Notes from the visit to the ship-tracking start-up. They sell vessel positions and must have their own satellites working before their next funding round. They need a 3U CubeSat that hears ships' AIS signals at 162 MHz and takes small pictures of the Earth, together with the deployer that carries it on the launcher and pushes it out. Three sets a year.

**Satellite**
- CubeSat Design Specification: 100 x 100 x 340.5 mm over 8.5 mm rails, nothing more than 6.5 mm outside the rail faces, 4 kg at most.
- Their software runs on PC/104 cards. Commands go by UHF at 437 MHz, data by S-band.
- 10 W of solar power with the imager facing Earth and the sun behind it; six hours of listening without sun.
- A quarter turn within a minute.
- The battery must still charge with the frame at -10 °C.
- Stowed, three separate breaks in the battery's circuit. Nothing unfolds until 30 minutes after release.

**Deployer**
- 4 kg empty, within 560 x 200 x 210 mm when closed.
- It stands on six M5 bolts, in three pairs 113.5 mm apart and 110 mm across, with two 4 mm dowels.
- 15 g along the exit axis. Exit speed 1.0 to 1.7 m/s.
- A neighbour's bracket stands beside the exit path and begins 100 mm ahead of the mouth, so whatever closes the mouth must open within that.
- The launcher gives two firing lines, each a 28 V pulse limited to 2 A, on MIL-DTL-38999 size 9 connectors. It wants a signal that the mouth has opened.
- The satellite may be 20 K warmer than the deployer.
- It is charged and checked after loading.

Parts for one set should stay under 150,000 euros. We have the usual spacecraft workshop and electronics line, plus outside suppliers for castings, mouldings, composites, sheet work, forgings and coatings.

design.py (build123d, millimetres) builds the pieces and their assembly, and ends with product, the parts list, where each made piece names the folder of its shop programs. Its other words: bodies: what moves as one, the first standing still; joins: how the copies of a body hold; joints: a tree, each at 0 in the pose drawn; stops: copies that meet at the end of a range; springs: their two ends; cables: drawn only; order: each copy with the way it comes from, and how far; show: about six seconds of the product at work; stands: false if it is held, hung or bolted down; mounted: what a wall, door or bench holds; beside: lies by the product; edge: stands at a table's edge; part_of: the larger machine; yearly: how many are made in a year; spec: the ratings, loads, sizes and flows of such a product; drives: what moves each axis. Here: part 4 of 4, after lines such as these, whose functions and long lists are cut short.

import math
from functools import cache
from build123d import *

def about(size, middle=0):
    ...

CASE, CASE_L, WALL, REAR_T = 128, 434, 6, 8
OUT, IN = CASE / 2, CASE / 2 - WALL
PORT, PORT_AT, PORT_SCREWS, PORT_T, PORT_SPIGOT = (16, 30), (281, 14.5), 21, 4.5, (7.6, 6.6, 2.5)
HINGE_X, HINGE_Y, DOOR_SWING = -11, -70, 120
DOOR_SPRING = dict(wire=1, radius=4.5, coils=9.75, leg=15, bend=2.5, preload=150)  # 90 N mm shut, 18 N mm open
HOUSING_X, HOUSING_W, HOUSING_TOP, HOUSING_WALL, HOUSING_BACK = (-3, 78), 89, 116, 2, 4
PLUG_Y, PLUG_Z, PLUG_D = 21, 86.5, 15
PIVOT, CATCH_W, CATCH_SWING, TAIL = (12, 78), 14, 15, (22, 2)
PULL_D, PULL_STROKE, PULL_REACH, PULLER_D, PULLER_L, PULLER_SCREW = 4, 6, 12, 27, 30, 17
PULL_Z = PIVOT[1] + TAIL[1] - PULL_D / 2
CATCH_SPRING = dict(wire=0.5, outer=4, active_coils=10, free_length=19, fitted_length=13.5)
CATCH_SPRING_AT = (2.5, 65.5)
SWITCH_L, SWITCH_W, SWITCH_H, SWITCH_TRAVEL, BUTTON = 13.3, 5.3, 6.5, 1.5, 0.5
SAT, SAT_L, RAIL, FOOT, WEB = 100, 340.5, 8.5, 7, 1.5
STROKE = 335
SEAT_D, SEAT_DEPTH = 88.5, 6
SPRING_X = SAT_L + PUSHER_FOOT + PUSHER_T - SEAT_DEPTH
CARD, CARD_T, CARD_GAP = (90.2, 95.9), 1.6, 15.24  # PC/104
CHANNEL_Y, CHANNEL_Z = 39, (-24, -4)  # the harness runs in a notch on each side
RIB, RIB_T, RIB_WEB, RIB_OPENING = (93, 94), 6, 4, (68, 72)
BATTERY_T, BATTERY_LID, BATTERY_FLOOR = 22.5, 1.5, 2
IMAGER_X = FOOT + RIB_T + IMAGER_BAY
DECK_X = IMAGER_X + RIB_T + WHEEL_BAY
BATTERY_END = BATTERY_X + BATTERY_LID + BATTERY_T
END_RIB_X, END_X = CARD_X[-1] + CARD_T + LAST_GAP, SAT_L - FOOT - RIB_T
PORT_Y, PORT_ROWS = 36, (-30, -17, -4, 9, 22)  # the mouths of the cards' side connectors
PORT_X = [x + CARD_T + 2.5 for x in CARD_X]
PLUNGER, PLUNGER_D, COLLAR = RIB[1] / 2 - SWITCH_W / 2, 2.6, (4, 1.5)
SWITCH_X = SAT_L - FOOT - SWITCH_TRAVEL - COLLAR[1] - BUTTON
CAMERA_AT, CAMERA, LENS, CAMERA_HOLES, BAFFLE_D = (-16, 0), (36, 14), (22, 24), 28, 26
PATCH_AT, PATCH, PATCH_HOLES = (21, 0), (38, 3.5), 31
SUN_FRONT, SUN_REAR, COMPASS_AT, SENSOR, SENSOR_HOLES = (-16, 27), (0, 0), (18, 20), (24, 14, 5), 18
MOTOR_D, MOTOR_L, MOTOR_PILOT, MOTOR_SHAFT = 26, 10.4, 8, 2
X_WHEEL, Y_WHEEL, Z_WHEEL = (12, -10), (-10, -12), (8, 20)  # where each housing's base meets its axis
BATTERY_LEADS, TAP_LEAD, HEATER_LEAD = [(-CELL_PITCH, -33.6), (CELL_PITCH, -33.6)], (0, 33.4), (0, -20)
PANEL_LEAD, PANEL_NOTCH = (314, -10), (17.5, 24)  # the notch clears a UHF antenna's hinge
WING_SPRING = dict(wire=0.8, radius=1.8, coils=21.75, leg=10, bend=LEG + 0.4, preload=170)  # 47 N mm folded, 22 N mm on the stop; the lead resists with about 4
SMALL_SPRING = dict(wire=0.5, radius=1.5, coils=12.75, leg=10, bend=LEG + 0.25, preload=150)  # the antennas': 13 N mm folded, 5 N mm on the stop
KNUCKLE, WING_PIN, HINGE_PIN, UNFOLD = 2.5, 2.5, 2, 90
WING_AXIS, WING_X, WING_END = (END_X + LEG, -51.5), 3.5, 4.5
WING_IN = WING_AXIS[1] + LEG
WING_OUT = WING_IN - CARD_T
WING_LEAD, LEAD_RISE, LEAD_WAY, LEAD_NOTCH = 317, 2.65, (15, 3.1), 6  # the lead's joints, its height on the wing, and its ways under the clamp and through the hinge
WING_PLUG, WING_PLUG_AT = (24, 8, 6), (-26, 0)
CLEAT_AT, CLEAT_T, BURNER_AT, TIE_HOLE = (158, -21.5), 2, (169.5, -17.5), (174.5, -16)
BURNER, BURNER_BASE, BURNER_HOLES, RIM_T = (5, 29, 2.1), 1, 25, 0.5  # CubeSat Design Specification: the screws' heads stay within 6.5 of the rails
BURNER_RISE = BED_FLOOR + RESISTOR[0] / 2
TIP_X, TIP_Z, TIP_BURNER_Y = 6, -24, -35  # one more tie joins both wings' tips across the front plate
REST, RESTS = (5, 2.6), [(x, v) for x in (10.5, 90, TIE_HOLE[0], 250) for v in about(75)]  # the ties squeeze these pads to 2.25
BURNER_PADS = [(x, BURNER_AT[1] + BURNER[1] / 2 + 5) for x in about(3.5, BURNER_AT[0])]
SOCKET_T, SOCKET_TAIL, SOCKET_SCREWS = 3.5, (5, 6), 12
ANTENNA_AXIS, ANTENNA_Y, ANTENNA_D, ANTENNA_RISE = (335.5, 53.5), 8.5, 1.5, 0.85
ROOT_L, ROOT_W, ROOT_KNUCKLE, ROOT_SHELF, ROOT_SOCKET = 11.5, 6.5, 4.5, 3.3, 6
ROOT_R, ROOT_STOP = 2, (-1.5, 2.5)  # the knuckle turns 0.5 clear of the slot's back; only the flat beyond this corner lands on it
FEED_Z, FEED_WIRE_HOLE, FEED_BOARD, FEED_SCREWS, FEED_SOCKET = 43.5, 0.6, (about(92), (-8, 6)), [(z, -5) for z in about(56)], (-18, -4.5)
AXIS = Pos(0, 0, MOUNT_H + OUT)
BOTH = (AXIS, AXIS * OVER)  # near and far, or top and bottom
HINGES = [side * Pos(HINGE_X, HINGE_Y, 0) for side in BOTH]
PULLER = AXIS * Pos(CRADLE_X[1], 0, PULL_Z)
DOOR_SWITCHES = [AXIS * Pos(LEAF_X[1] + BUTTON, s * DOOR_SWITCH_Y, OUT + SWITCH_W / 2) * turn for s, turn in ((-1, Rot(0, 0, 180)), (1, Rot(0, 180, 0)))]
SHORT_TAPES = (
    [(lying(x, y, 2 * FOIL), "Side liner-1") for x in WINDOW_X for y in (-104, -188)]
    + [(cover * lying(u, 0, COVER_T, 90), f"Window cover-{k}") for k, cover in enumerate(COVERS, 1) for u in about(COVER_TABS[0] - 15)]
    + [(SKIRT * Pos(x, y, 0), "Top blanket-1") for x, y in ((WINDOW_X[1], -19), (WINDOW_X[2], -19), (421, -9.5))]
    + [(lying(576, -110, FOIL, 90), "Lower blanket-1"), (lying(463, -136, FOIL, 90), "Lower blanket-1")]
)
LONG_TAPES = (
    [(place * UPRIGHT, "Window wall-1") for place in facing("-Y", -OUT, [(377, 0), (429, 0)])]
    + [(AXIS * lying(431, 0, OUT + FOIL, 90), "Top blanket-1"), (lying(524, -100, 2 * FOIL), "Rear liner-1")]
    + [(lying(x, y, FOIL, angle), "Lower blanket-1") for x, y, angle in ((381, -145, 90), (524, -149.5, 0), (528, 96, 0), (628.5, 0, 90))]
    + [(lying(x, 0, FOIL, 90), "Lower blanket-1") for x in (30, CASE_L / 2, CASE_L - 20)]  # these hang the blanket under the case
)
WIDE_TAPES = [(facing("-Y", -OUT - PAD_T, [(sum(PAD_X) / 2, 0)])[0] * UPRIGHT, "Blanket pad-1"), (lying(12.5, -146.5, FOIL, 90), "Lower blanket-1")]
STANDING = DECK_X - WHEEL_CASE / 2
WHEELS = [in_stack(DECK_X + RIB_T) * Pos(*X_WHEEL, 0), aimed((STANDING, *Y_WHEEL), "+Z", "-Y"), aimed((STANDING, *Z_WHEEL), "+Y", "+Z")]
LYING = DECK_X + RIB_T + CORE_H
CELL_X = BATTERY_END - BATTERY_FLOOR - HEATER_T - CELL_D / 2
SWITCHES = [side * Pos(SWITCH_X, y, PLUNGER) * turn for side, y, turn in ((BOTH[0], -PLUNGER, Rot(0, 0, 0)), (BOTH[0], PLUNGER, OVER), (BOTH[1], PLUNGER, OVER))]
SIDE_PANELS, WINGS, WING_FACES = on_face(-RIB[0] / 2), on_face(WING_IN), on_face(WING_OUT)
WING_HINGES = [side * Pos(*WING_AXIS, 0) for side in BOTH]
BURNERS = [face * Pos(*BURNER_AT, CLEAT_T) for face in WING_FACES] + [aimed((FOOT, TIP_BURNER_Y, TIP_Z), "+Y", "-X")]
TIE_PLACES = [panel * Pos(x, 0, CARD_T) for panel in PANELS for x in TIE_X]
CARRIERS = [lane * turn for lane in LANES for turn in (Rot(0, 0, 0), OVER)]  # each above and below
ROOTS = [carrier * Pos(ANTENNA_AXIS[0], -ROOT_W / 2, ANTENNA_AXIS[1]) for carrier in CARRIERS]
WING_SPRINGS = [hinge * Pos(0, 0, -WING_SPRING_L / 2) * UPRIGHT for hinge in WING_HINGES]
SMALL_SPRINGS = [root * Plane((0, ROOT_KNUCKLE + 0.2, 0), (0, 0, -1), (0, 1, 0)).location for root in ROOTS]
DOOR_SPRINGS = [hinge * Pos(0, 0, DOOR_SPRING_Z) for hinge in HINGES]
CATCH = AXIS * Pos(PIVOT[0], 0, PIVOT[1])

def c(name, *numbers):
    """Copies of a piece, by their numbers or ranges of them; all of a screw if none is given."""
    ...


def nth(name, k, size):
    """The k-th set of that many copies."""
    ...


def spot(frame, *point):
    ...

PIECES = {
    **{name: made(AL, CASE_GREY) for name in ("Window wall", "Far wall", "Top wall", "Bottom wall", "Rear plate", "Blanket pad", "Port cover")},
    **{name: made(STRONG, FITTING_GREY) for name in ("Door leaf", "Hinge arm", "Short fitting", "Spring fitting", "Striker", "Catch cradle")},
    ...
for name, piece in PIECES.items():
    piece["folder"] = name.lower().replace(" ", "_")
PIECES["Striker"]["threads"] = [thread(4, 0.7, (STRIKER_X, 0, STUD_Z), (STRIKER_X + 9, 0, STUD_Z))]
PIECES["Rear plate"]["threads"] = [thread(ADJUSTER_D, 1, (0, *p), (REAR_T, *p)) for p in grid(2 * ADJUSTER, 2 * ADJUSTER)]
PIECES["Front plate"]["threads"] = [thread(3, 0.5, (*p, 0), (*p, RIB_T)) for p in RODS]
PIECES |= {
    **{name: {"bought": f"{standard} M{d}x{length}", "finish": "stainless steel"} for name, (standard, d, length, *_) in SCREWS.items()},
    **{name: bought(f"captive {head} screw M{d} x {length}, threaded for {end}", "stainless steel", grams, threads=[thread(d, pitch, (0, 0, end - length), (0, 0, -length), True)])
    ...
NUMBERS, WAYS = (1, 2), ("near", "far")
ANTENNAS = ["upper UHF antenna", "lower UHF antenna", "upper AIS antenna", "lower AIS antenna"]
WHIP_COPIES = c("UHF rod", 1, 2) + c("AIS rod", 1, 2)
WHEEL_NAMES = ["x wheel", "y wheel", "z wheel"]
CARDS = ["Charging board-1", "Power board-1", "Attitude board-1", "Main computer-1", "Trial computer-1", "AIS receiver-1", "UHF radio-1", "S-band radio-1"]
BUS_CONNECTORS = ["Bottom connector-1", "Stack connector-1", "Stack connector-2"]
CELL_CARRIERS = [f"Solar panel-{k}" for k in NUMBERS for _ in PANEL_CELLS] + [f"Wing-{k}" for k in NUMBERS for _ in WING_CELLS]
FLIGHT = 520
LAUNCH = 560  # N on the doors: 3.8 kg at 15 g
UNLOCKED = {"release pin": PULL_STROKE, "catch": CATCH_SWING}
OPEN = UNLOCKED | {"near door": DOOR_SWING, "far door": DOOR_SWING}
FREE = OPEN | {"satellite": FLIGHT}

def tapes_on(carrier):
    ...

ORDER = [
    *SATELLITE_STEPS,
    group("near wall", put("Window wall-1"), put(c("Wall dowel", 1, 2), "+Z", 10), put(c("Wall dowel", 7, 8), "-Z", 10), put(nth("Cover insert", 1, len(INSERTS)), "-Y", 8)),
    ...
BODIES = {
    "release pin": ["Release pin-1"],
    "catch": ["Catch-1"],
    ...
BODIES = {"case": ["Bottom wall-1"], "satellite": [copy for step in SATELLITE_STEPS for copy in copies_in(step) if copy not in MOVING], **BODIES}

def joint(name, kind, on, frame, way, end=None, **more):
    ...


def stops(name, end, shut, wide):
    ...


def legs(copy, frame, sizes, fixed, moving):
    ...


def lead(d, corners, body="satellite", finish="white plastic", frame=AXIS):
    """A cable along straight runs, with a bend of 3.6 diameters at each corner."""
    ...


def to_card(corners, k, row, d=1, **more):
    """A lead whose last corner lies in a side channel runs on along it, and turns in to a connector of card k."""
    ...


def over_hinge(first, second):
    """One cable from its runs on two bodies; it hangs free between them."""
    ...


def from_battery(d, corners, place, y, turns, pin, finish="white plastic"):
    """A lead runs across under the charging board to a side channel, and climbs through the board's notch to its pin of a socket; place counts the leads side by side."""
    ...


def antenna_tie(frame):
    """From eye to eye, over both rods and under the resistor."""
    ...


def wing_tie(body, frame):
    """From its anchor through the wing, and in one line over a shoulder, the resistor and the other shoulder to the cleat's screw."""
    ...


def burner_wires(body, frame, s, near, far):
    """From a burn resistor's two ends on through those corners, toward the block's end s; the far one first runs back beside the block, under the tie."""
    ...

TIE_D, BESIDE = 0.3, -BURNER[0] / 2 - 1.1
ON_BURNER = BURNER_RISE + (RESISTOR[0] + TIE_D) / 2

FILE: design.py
PAD_ENDS, TIP_SPLICE = [(x - BURNER_AT[0], v - BURNER_AT[1], -CLEAT_T) for x, v in BURNER_PADS], (BESIDE - 0.4, -8, BURNER_RISE)
PLUG_X, LANE_Y, BATTERY_TURNS = END_X + RIB_T + WING_PLUG[2] - 1.7, 42.5, (BATTERY_LEADS[0][1], CHANNEL_Z[0], -14)
BATTERY_PINS = [PORT_ROWS[2] + 2.5 * k for k in (-1, 0, 1)]  # plus, minus, tap
COAX, HEAVY = dict(d=1.1, finish="copper"), dict(d=1.6, finish="red plastic")
# Rails and what hangs on them
#   Launcher, 28 V pulse limited to 2 A: each firing connector to one circuit of the pin puller; the same plug reads one door switch.
#   Solar strings, 12 to 14.4 V 0.5 A: two panels and two wings, by their leads to the charging board. Its charger holds them at 10.8 V or more, and gives 8.26 V and 2 A at most,
#     to the bus and the heater whatever the battery's state. A switch in the battery's return lets charge in between 0 and 40 C only.
#   Battery, 7.4 V 3 A, 2.3 A drawn at most: plug, fuse and protection on the charging board, and a four-pin lead, which fits no other socket, from there to the power board. There the service socket's pin and two
#     deployment switches cut its plus, and the third its return, before it reaches the bus; the socket's charging contacts lie on the battery's side of them all.
#   Burn supply, 7.4 V 1 A from the charging board: dead until it is armed, and fused at each socket. In turn: the wings' tips (0.5 A), both wings, each panel's antennas (1 A).
#   5 V 3 A from the power board, through a current-limited switch for each card: wheel motors (0.3 A each, 0.45 A peak) and torque rods (25 mA each) on the attitude board;
#     AIS receiver (0.2 A) and one transmitter at a time (1 A at most).
#   3.3 V 1 A from the power board, likewise: both computers, and the imager from the main one. Sun sensors and magnetometer hang on the attitude board.
#   Radio: one coaxial lead from each card, the S-band one to the patch and the other two to a feed board each, whose ground takes the braid and whose balun drives a dipole's two arms in opposite phase.
CABLES = [
    # Each lead to a firing connector loops under the roof, so that the housing can be lifted off
    *[lead(1.2, [(x, s * y, z) for x, y, z in corners + [(HOUSING_X[1] - 20, pin, PLUG_Z), (HOUSING_X[1] - 12, pin, PLUG_Z)]], "case", finish) for s in (-1, 1) for corners, pin, finish in (
        ([(53, PULLER_D / 2, PULL_Z), (53, 18.5, PULL_Z), (53, 18.5, 108), (12, 18.5, 108), (12, PLUG_Y, 94)], PLUG_Y, "red plastic"),
        ([(6, 28.5, OUT + 3), (40, 28.5, OUT + 3), (40, 37, 108), (12, 37, 108), (12, 30, 94)], PLUG_Y + 3, "white plastic"))],
    lead(1.4, [(11, -OUT - 0.8, -62), (440, -OUT - 0.8, -62.6)], "case", "black rubber"),  # bonds the hinge fitting to the rear flap; its lugs are left out
    lead(1.4, [(445, -OUT - 3, -63.3), (416, -OUT - 2.4, -58), (397, -OUT - 0.8, -47)], "case", "black rubber"),  # the rear flap's own bonding tail
    *[wing_tie(f"{side} wing", p) for side, p in zip(WAYS, WING_FACES)],
    lead(TIE_D, [(x, y, TIP_Z) for x, y in ((TIP_X, WING_OUT), (TIP_X, WING_IN + 1), *[(FOOT - ON_BURNER, y) for y in about(1.2, TIP_BURNER_Y)], (TIP_X, -WING_IN - 1), (TIP_X, -WING_OUT))]),
    *[antenna_tie(p) for p in TIE_PLACES],
    *[wire for side, p in zip(WAYS, BURNERS) for wire in burner_wires(
        f"{side} wing", p, 1, [(2.2, 9, BURNER_RISE), (2.2, BURNER[1] / 2 + 1, BURNER_RISE), PAD_ENDS[1]], [(BESIDE, BURNER[1] / 2 + 1, 0.3), PAD_ENDS[0]])],
    *burner_wires("satellite", BURNERS[2], -1, [TIP_SPLICE], [(BESIDE, -4, 0.3), TIP_SPLICE]),
    to_card([(FOOT - BURNER_RISE, TIP_BURNER_Y + TIP_SPLICE[0], TIP_Z - TIP_SPLICE[1]), (FOOT - BURNER_RISE, -44, -6.5)], 0, 2),
    *[from_battery(1.4, [(CELL_X, *p)], place, LANE_Y, BATTERY_TURNS, pin, finish) for p, place, pin, finish in zip(BATTERY_LEADS, (1, 0), BATTERY_PINS, ("red plastic", "black plastic"))],
    from_battery(1.2, [(CELL_X, *TAP_LEAD), (25, BATTERY_TURNS[0])], 2, LANE_Y, BATTERY_TURNS, BATTERY_PINS[2]),
    from_battery(1.2, [(BATTERY_END - BATTERY_FLOOR, *HEATER_LEAD)], 1, -LANE_Y, (3, -8, -20), PORT_ROWS[0]),
    lead(corners=[(PORT_X[k], y, PORT_ROWS[1]) for k, y in ((0, PORT_Y), (0, LANE_Y), (1, LANE_Y), (1, PORT_Y))], **HEAVY),
    to_card([(DECK_X + RIB_T - MOTOR_L, 12, -9), (103, 12, -9), (103, 41, -9)], 2, 3),
    to_card([(STANDING, Y_WHEEL[0] + MOTOR_L, -12), (STANDING, 41, -12)], 2, 1),
    to_card([(STANDING, 8, Z_WHEEL[1] - MOTOR_L), (STANDING, 8, -6.5), (STANDING, 41, -6.5)], 2, 2),
    to_card([(108, 16.7, -35.2), (108, 41, -21)], 2, 0, finish="red plastic"),
    to_card([(LYING, 31, 24.5), (LYING, 44, 12), (LYING, 44, -6.5)], 2, 4, finish="red plastic"),
    to_card([(LYING, -37.5, 12), (LYING, -41, -6.5)], 2, 3, finish="red plastic"),
    to_card([(FOOT, *SUN_FRONT), (20, *SUN_FRONT), (20, -41, -9)], 2, 2),
    to_card([(IMAGER_X - 7, CAMERA_AT[0] - CAMERA[0] / 2, -12), (IMAGER_X - 7, -41, -12)], 3, 1),
    to_card([(FOOT, *PATCH_AT), (20, *PATCH_AT), (20, 41, -15)], 7, 1, **COAX),
    to_card([(END_X + RIB_T, *SUN_REAR), (319, *SUN_REAR), (319, -41, -18)], 2, 0),
    to_card([(END_X - 1, COMPASS_AT[0], COMPASS_AT[1] - SENSOR[1] / 2), (END_X - 1, COMPASS_AT[0], 8), (321, 8, 8), (321, -32, 8), (321, -41, -15)], 2, 1),
    to_card([(*PANEL_LEAD, SAT / 2), (*PANEL_LEAD, 30), (PANEL_LEAD[0], -44, -9)], 0, 3),
    to_card([(PANEL_LEAD[0], -PANEL_LEAD[1], -SAT / 2), (PANEL_LEAD[0], -PANEL_LEAD[1], -36), (PANEL_LEAD[0], 44, -9)], 0, 3),
    # A wing's lead is four AWG 30 wires side by side; it bows out through the hinge's notch as the wing opens
    *[over_hinge(lead(0.7, [(WING_LEAD, 0, 0), (WING_LEAD, 0, LEAD_RISE), (WING_AXIS[0] - 1, 0, LEAD_RISE)], f"{side} wing", frame=face),
                 lead(0.7, [(PLUG_X, -42, 0), (PLUG_X, WING_PLUG_AT[0] - WING_PLUG[1] / 2, 0)], frame=p)) for side, face, p in zip(WAYS, WING_FACES, BOTH)],
    *[to_card([(END_X + RIB_T, s * WING_PLUG_AT[0], 0), (324, s * WING_PLUG_AT[0], 0), (311, s * -30, lane), (311, s * -44, lane)], 0, row) for s, lane, row in ((1, -15, 1), (-1, -21, 0))],
    to_card([(SWITCH_X - SWITCH_H, -40, PLUNGER), (317, -40, PLUNGER), (317, -44, -12)], 1, 3, **HEAVY),
    to_card([(SWITCH_X - SWITCH_H, 40, PLUNGER), (317, 40, PLUNGER), (317, 44, -12)], 1, 3, **HEAVY),
    to_card([(SWITCH_X - SWITCH_H, -40, -PLUNGER), (317, -40, -PLUNGER), (317, -44, -21)], 1, 0, **HEAVY | {"finish": "black plastic"}),
    to_card([(PORT_AT[0], -43.1, PORT_AT[1] - SOCKET_TAIL[1] / 2), (PORT_AT[0], -43.5, -6.5)], 1, 4, **HEAVY),
    to_card([(PORT_AT[0] - 1.6, -42.6, PORT_AT[1] - SOCKET_TAIL[1] / 2), (PORT_AT[0] - 1.6, -41, -6.5)], 3, 2),  # check-out and programming
    *[to_card([(x, s * (ANTENNA_Y - FEED_SOCKET[1]), FEED_SOCKET[0]), (x, lane, FEED_SOCKET[0])], k, 0, **COAX)
      for x, s, lane, k in ((FOOT + RIB_T + CARD_T + 2, 1, 41, 6), (END_X - CARD_T - 2, -1, -44, 5))],
    # A stranded wire runs from each end of a feed board through its bush to an antenna's root
    *[over_hinge(lead(0.5, [(END_X - CARD_T, 0, FEED_Z), (END_X + RIB_T + 1.5, 0, FEED_Z), (END_X + RIB_T + 5, 0, FEED_Z + 3.5)], frame=carrier),
                 lead(0.5, [(ROOT_R + u, ROOT_W / 2, 0) for u in (0.3, 0)], name, frame=root)) for name, carrier, root in zip(ANTENNAS, CARRIERS, ROOTS)],
]

product = {
    "name": "3U CubeSat in its deployer",
    "yearly": 3,
    "pieces": PIECES,
    "bodies": BODIES,
    "joins": [
        *[[dowel_copy, wall, "press"] for wall, numbers in (("Window wall-1", (1, 2, 7, 8)), ("Far wall-1", (3, 4, 5, 6))) for dowel_copy in c("Wall dowel", *numbers)],
        *[[f"Hinge bush-{k}", f"Hinge arm-{k}", "press"] for k in (1, 2, 3, 4)],
        *[[f"Tab tape-{k}", f"Hinge arm-{k}", "glue"] for k in (1, 2, 3, 4)],
        *[[f"Stop tape-{k}", fitting, "glue"] for k, fitting in enumerate(("Short fitting-1", "Spring fitting-1", "Short fitting-2", "Spring fitting-2"), 1)],
        ["Catch pivot-1", "Catch cradle-1", "press"],
        *[[f"Dust cap-{k}", f"Firing connector-{k}", "press"] for k in NUMBERS],
        # The blankets are taped on, and peel off for the screws under them
        *[[blanket, under, "glue"] for blanket, under in (("Top blanket-1", "Top wall-1"), ("Housing blanket-1", "Release housing-1"), ("Nose blanket-1", "Release housing-1"))],
        *[[f"{side} seam tape-1", "Top blanket-1", "glue"] for side in ("Near", "Far")],
        *[[strip, "Bottom wall-1", "glue"] for strip in c("Long tape", range(len(LONG_TAPES) - 2, len(LONG_TAPES) + 1))],
        *[[f"{flap_name} liner-1", "Lower blanket-1", "glue"] for flap_name in ("Side", "Rear")],
        *[[f"Snap socket-{k}", "Lower blanket-1", "crimp"] for k in NUMBERS],
        *[[f"{name} tape-{k}", on, "sew" if "blanket" in on or "liner" in on else "glue"]
          for name, strips in (("Short", SHORT_TAPES), ("Long", LONG_TAPES), ("Wide", WIDE_TAPES)) for k, (_, on) in enumerate(strips, 1)],
        ["Skirt tape-1", "Housing blanket-1", "sew"],
        *[[copy, f"Window cover-{k}", "rests"] for k in (1, 2, 3) for copy in nth("Cover screw", k, 4)],
        *[[copy, "Port cover-1", "rests"] for copy in c("Port screw")],
        ["Baffle-1", "Front plate-1", "glue"],
        *[[connector, board, "solder"] for connector, board in zip(BUS_CONNECTORS, CARDS)],
        *[[f"Lead bush-{k}", wall, "glue"] for k, wall in enumerate(["Front plate-1"] * 2 + ["End plate-1"] + ["Battery box-1"] * 4 + ["End plate-1"] * 2, 1)],
        *[[copy, plate, "glue"] for k, plate in enumerate(("Front plate-1", "End plate-1"), 1) for copy in nth("Feed bush", k, 2)],
        *[[f"Burn resistor-{k}", f"Burner block-{k}", "glue"] for k in (1, 2, 3)],
        *[[f"Torquer winding-{k}", f"Torquer core-{k}", "glue"] for k in (1, 2, 3)],
        ["Torquer core-1", "Attitude deck-1", "glue"],  # its other end only slides into the imager deck
        *[[f"Torquer core-{(k + 3) // 2}", f"Saddle-{k}", "glue"] for k in (1, 2, 3, 4)],
        ["Battery heater-1", "Battery box-1", "glue"],
        ["Cell pad-1", "Battery lid-1", "glue"],
        # The cells are bedded on the heater in heat-conducting silicone
        *[[f"Battery cell-{k}", other, how] for k in (1, 2, 3, 4) for other, how in (("Battery heater-1", "glue"), ("Series strap-1", "weld"), (f"Pole strap-{(k + 1) // 2}", "weld"))],
        *[[f"{name}-{k}", board, how] for k, board in enumerate(CELL_CARRIERS, 1) for name, how in (("Solar cell", "glue"), ("Interconnector", "solder"))],
        *[[copy, f"Wing-{k}", "glue"] for k in NUMBERS for copy in c("Port rim", k) + nth("Wing eyelet", k, 2)],
        *[[copy, f"{on}-{k}", how] for k in NUMBERS for name, count, on, how in (
            ("Wing rest", len(RESTS), "Side panel", "glue"), ("Anchor nut", 1, "Side panel", "press"), ("Wing pin", 1, "Wing hinge", "press"),
            ("Whip rest", 4, "Solar panel", "glue"), ("Antenna resistor", 2, "Solar panel", "solder")) for copy in nth(name, k, count)],
        *[[rod, f"Antenna root-{k}", "solder"] for k, rod in enumerate(WHIP_COPIES, 1)],
        *[[copy, f"Antenna carrier-{k}", "glue"] for k in (1, 2, 3, 4) for copy in nth("Carrier sleeve", k, 2)],
    ],
    "joints": [
        joint("release pin", "slide", "case", PULLER, "+X", PULL_STROKE),
        joint("catch", "hinge", "case", CATCH, "+Y", CATCH_SWING, after={"release pin": PULL_STROKE}),
        *[joint(f"{side} door", "hinge", "case", p, "+Z", DOOR_SWING, after=UNLOCKED) for side, p in zip(WAYS, HINGES)],
        *[joint(f"{side} door switch", "slide", "case", p, "+X", SWITCH_TRAVEL, after=OPEN) for side, p in zip(WAYS, DOOR_SWITCHES)],
        joint("satellite", "slide", "case", AXIS * Pos(SAT_L / 2, 0, 0), "-X", FLIGHT, after=OPEN, comes_out=True),
        joint("pusher", "slide", "case", AXIS * Pos(SAT_L, 0, 0), "-X", STROKE, after=FREE),
        *[joint(f"plunger {k}", "slide", "satellite", p, "+X", SWITCH_TRAVEL, after=FREE) for k, p in enumerate(SWITCHES, 1)],
        # Ties hold the wings and antennas down until their resistors melt them, half an hour after release
        *[joint(f"{side} wing", "hinge", "satellite", p, "+Z", UNFOLD, after=FREE) for side, p in zip(WAYS, WING_HINGES)],
        *[joint(name, "hinge", "satellite", p, "+Y", UNFOLD, after=FREE) for name, p in zip(ANTENNAS, ROOTS)],
        *[joint(name, "hinge", "satellite", p, "+Z") for name, p in zip(WHEEL_NAMES, WHEELS)],
    ],
    "stops": [
        *stops("catch", CATCH_SWING, ["Catch-1", "Striker-1"], ["Catch-1", "Catch cradle-1"]),
        *[stop for k, side, wall in zip(NUMBERS, WAYS, ("Window wall-1", "Far wall-1"))
          for stop in stops(f"{side} door", DOOR_SWING, [f"Door leaf-{k}", wall], [f"Tab tape-{2 * k}", f"Stop tape-{2 * k}"])],
        *stops("satellite", FLIGHT, ["Side frame-1", "Pusher plate-1"], None),
        *stops("pusher", STROKE, ["Runner-1", "Adjuster-4"], ["Pusher plate-1", "Top wall-1"]),
        *[stop for k in (1, 2, 3) for stop in stops(f"plunger {k}", SWITCH_TRAVEL, None, [f"Plunger-{k}", f"Side frame-{1 + k // 3}"])],
        *[stop for k, side in zip(NUMBERS, WAYS) for stop in stops(f"{side} wing", UNFOLD, [f"Wing-{k}", f"Wing rest-{k * len(RESTS)}"], [f"Wing leaf-{k}", f"Wing hinge-{k}"])],
        *[stop for k, (name, rest) in enumerate(zip(ANTENNAS, c("Whip rest", 4, 7, 3, 8)), 1)
          for stop in stops(name, UNFOLD, [WHIP_COPIES[k - 1], rest], [f"Antenna root-{k}", f"Antenna carrier-{k}"])],
    ],
    "springs": [
        {"copy": "Main spring-1", "from": ["case", spot(AXIS, CASE_L + SEAT_DEPTH, 0, 0)], "to": ["pusher", spot(AXIS, SPRING_X, 0, 0)]},
        {"copy": "Catch spring-1", "from": ["case", spot(AXIS, CATCH_SPRING_AT[0], 0, CATCH_SPRING_AT[1])],
         "to": ["catch", spot(AXIS, CATCH_SPRING_AT[0], 0, CATCH_SPRING_AT[1] + CATCH_SPRING["fitted_length"])]},
        *[legs(f"Door spring-{k}", p, DOOR_SPRING, "case", f"{side} door") for k, side, p in zip(NUMBERS, WAYS, DOOR_SPRINGS)],
        *[legs(f"Wing spring-{k}", p, WING_SPRING, "satellite", f"{side} wing") for k, side, p in zip(NUMBERS, WAYS, WING_SPRINGS)],
        *[legs(f"Small spring-{k}", p, SMALL_SPRING, "satellite", name) for k, (name, p) in enumerate(zip(ANTENNAS, SMALL_SPRINGS), 1)],
    ],
    "drives": [
        {"joint": "release pin", "by": ["Pin puller-1", "Release pin-1"], "rated": 110, "peak": 110, "speed": 200},
        *[{"joint": name, "by": c("Wheel motor", k) + c("Motor rotor", k), "rated": 0.002, "peak": 0.003, "speed": 6100 * 6} for k, name in enumerate(WHEEL_NAMES, 1)],
    ],
    "cables": CABLES,
    "order": ORDER,
    "show": [
        {"move": {"release pin": PULL_STROKE}, "seconds": 0.3},
        {"move": {"catch": CATCH_SWING}, "seconds": 0.3},
        {"move": {"near door": DOOR_SWING, "far door": DOOR_SWING}, "seconds": 0.8},
        {"move": {"satellite": STROKE, "pusher": STROKE, "near door switch": SWITCH_TRAVEL, "far door switch": SWITCH_TRAVEL}, "seconds": 1.4, "steady": True},
        {"move": {"satellite": FLIGHT, **{f"plunger {k}": SWITCH_TRAVEL for k in (1, 2, 3)}}, "seconds": 0.8, "steady": True},
        {"move": {name: UNFOLD for name in ["near wing", "far wing"] + ANTENNAS}, "seconds": 1.6},
        {"move": {name: 1080 for name in WHEEL_NAMES}, "seconds": 1, "steady": True},
    ],
    "stands": False,
    "mounted": ["Bottom wall-1"],
    "part_of": "Epsilon launch vehicle",
    "beside": [copy for k in (1, 2, 3) for copy in c("Window cover", k) + tapes_on(f"Window cover-{k}")] + c("Cover screw") + ["Port cover-1", "Safety pin-1"] + c("Port screw"),
    "edge": [-1, 0, 0],
    "spec": {"grams": 7600, "volts": 7.4, "hot": {"Battery heater-1": 30},
             "loads": [{"on": "Door leaf-1", "newtons": LAUNCH / 2, "way": [-1, 0, 0], "at": spot(AXIS, 0, -PLUNGER, PLUNGER)}]},  # the far leaf bears the other half
}
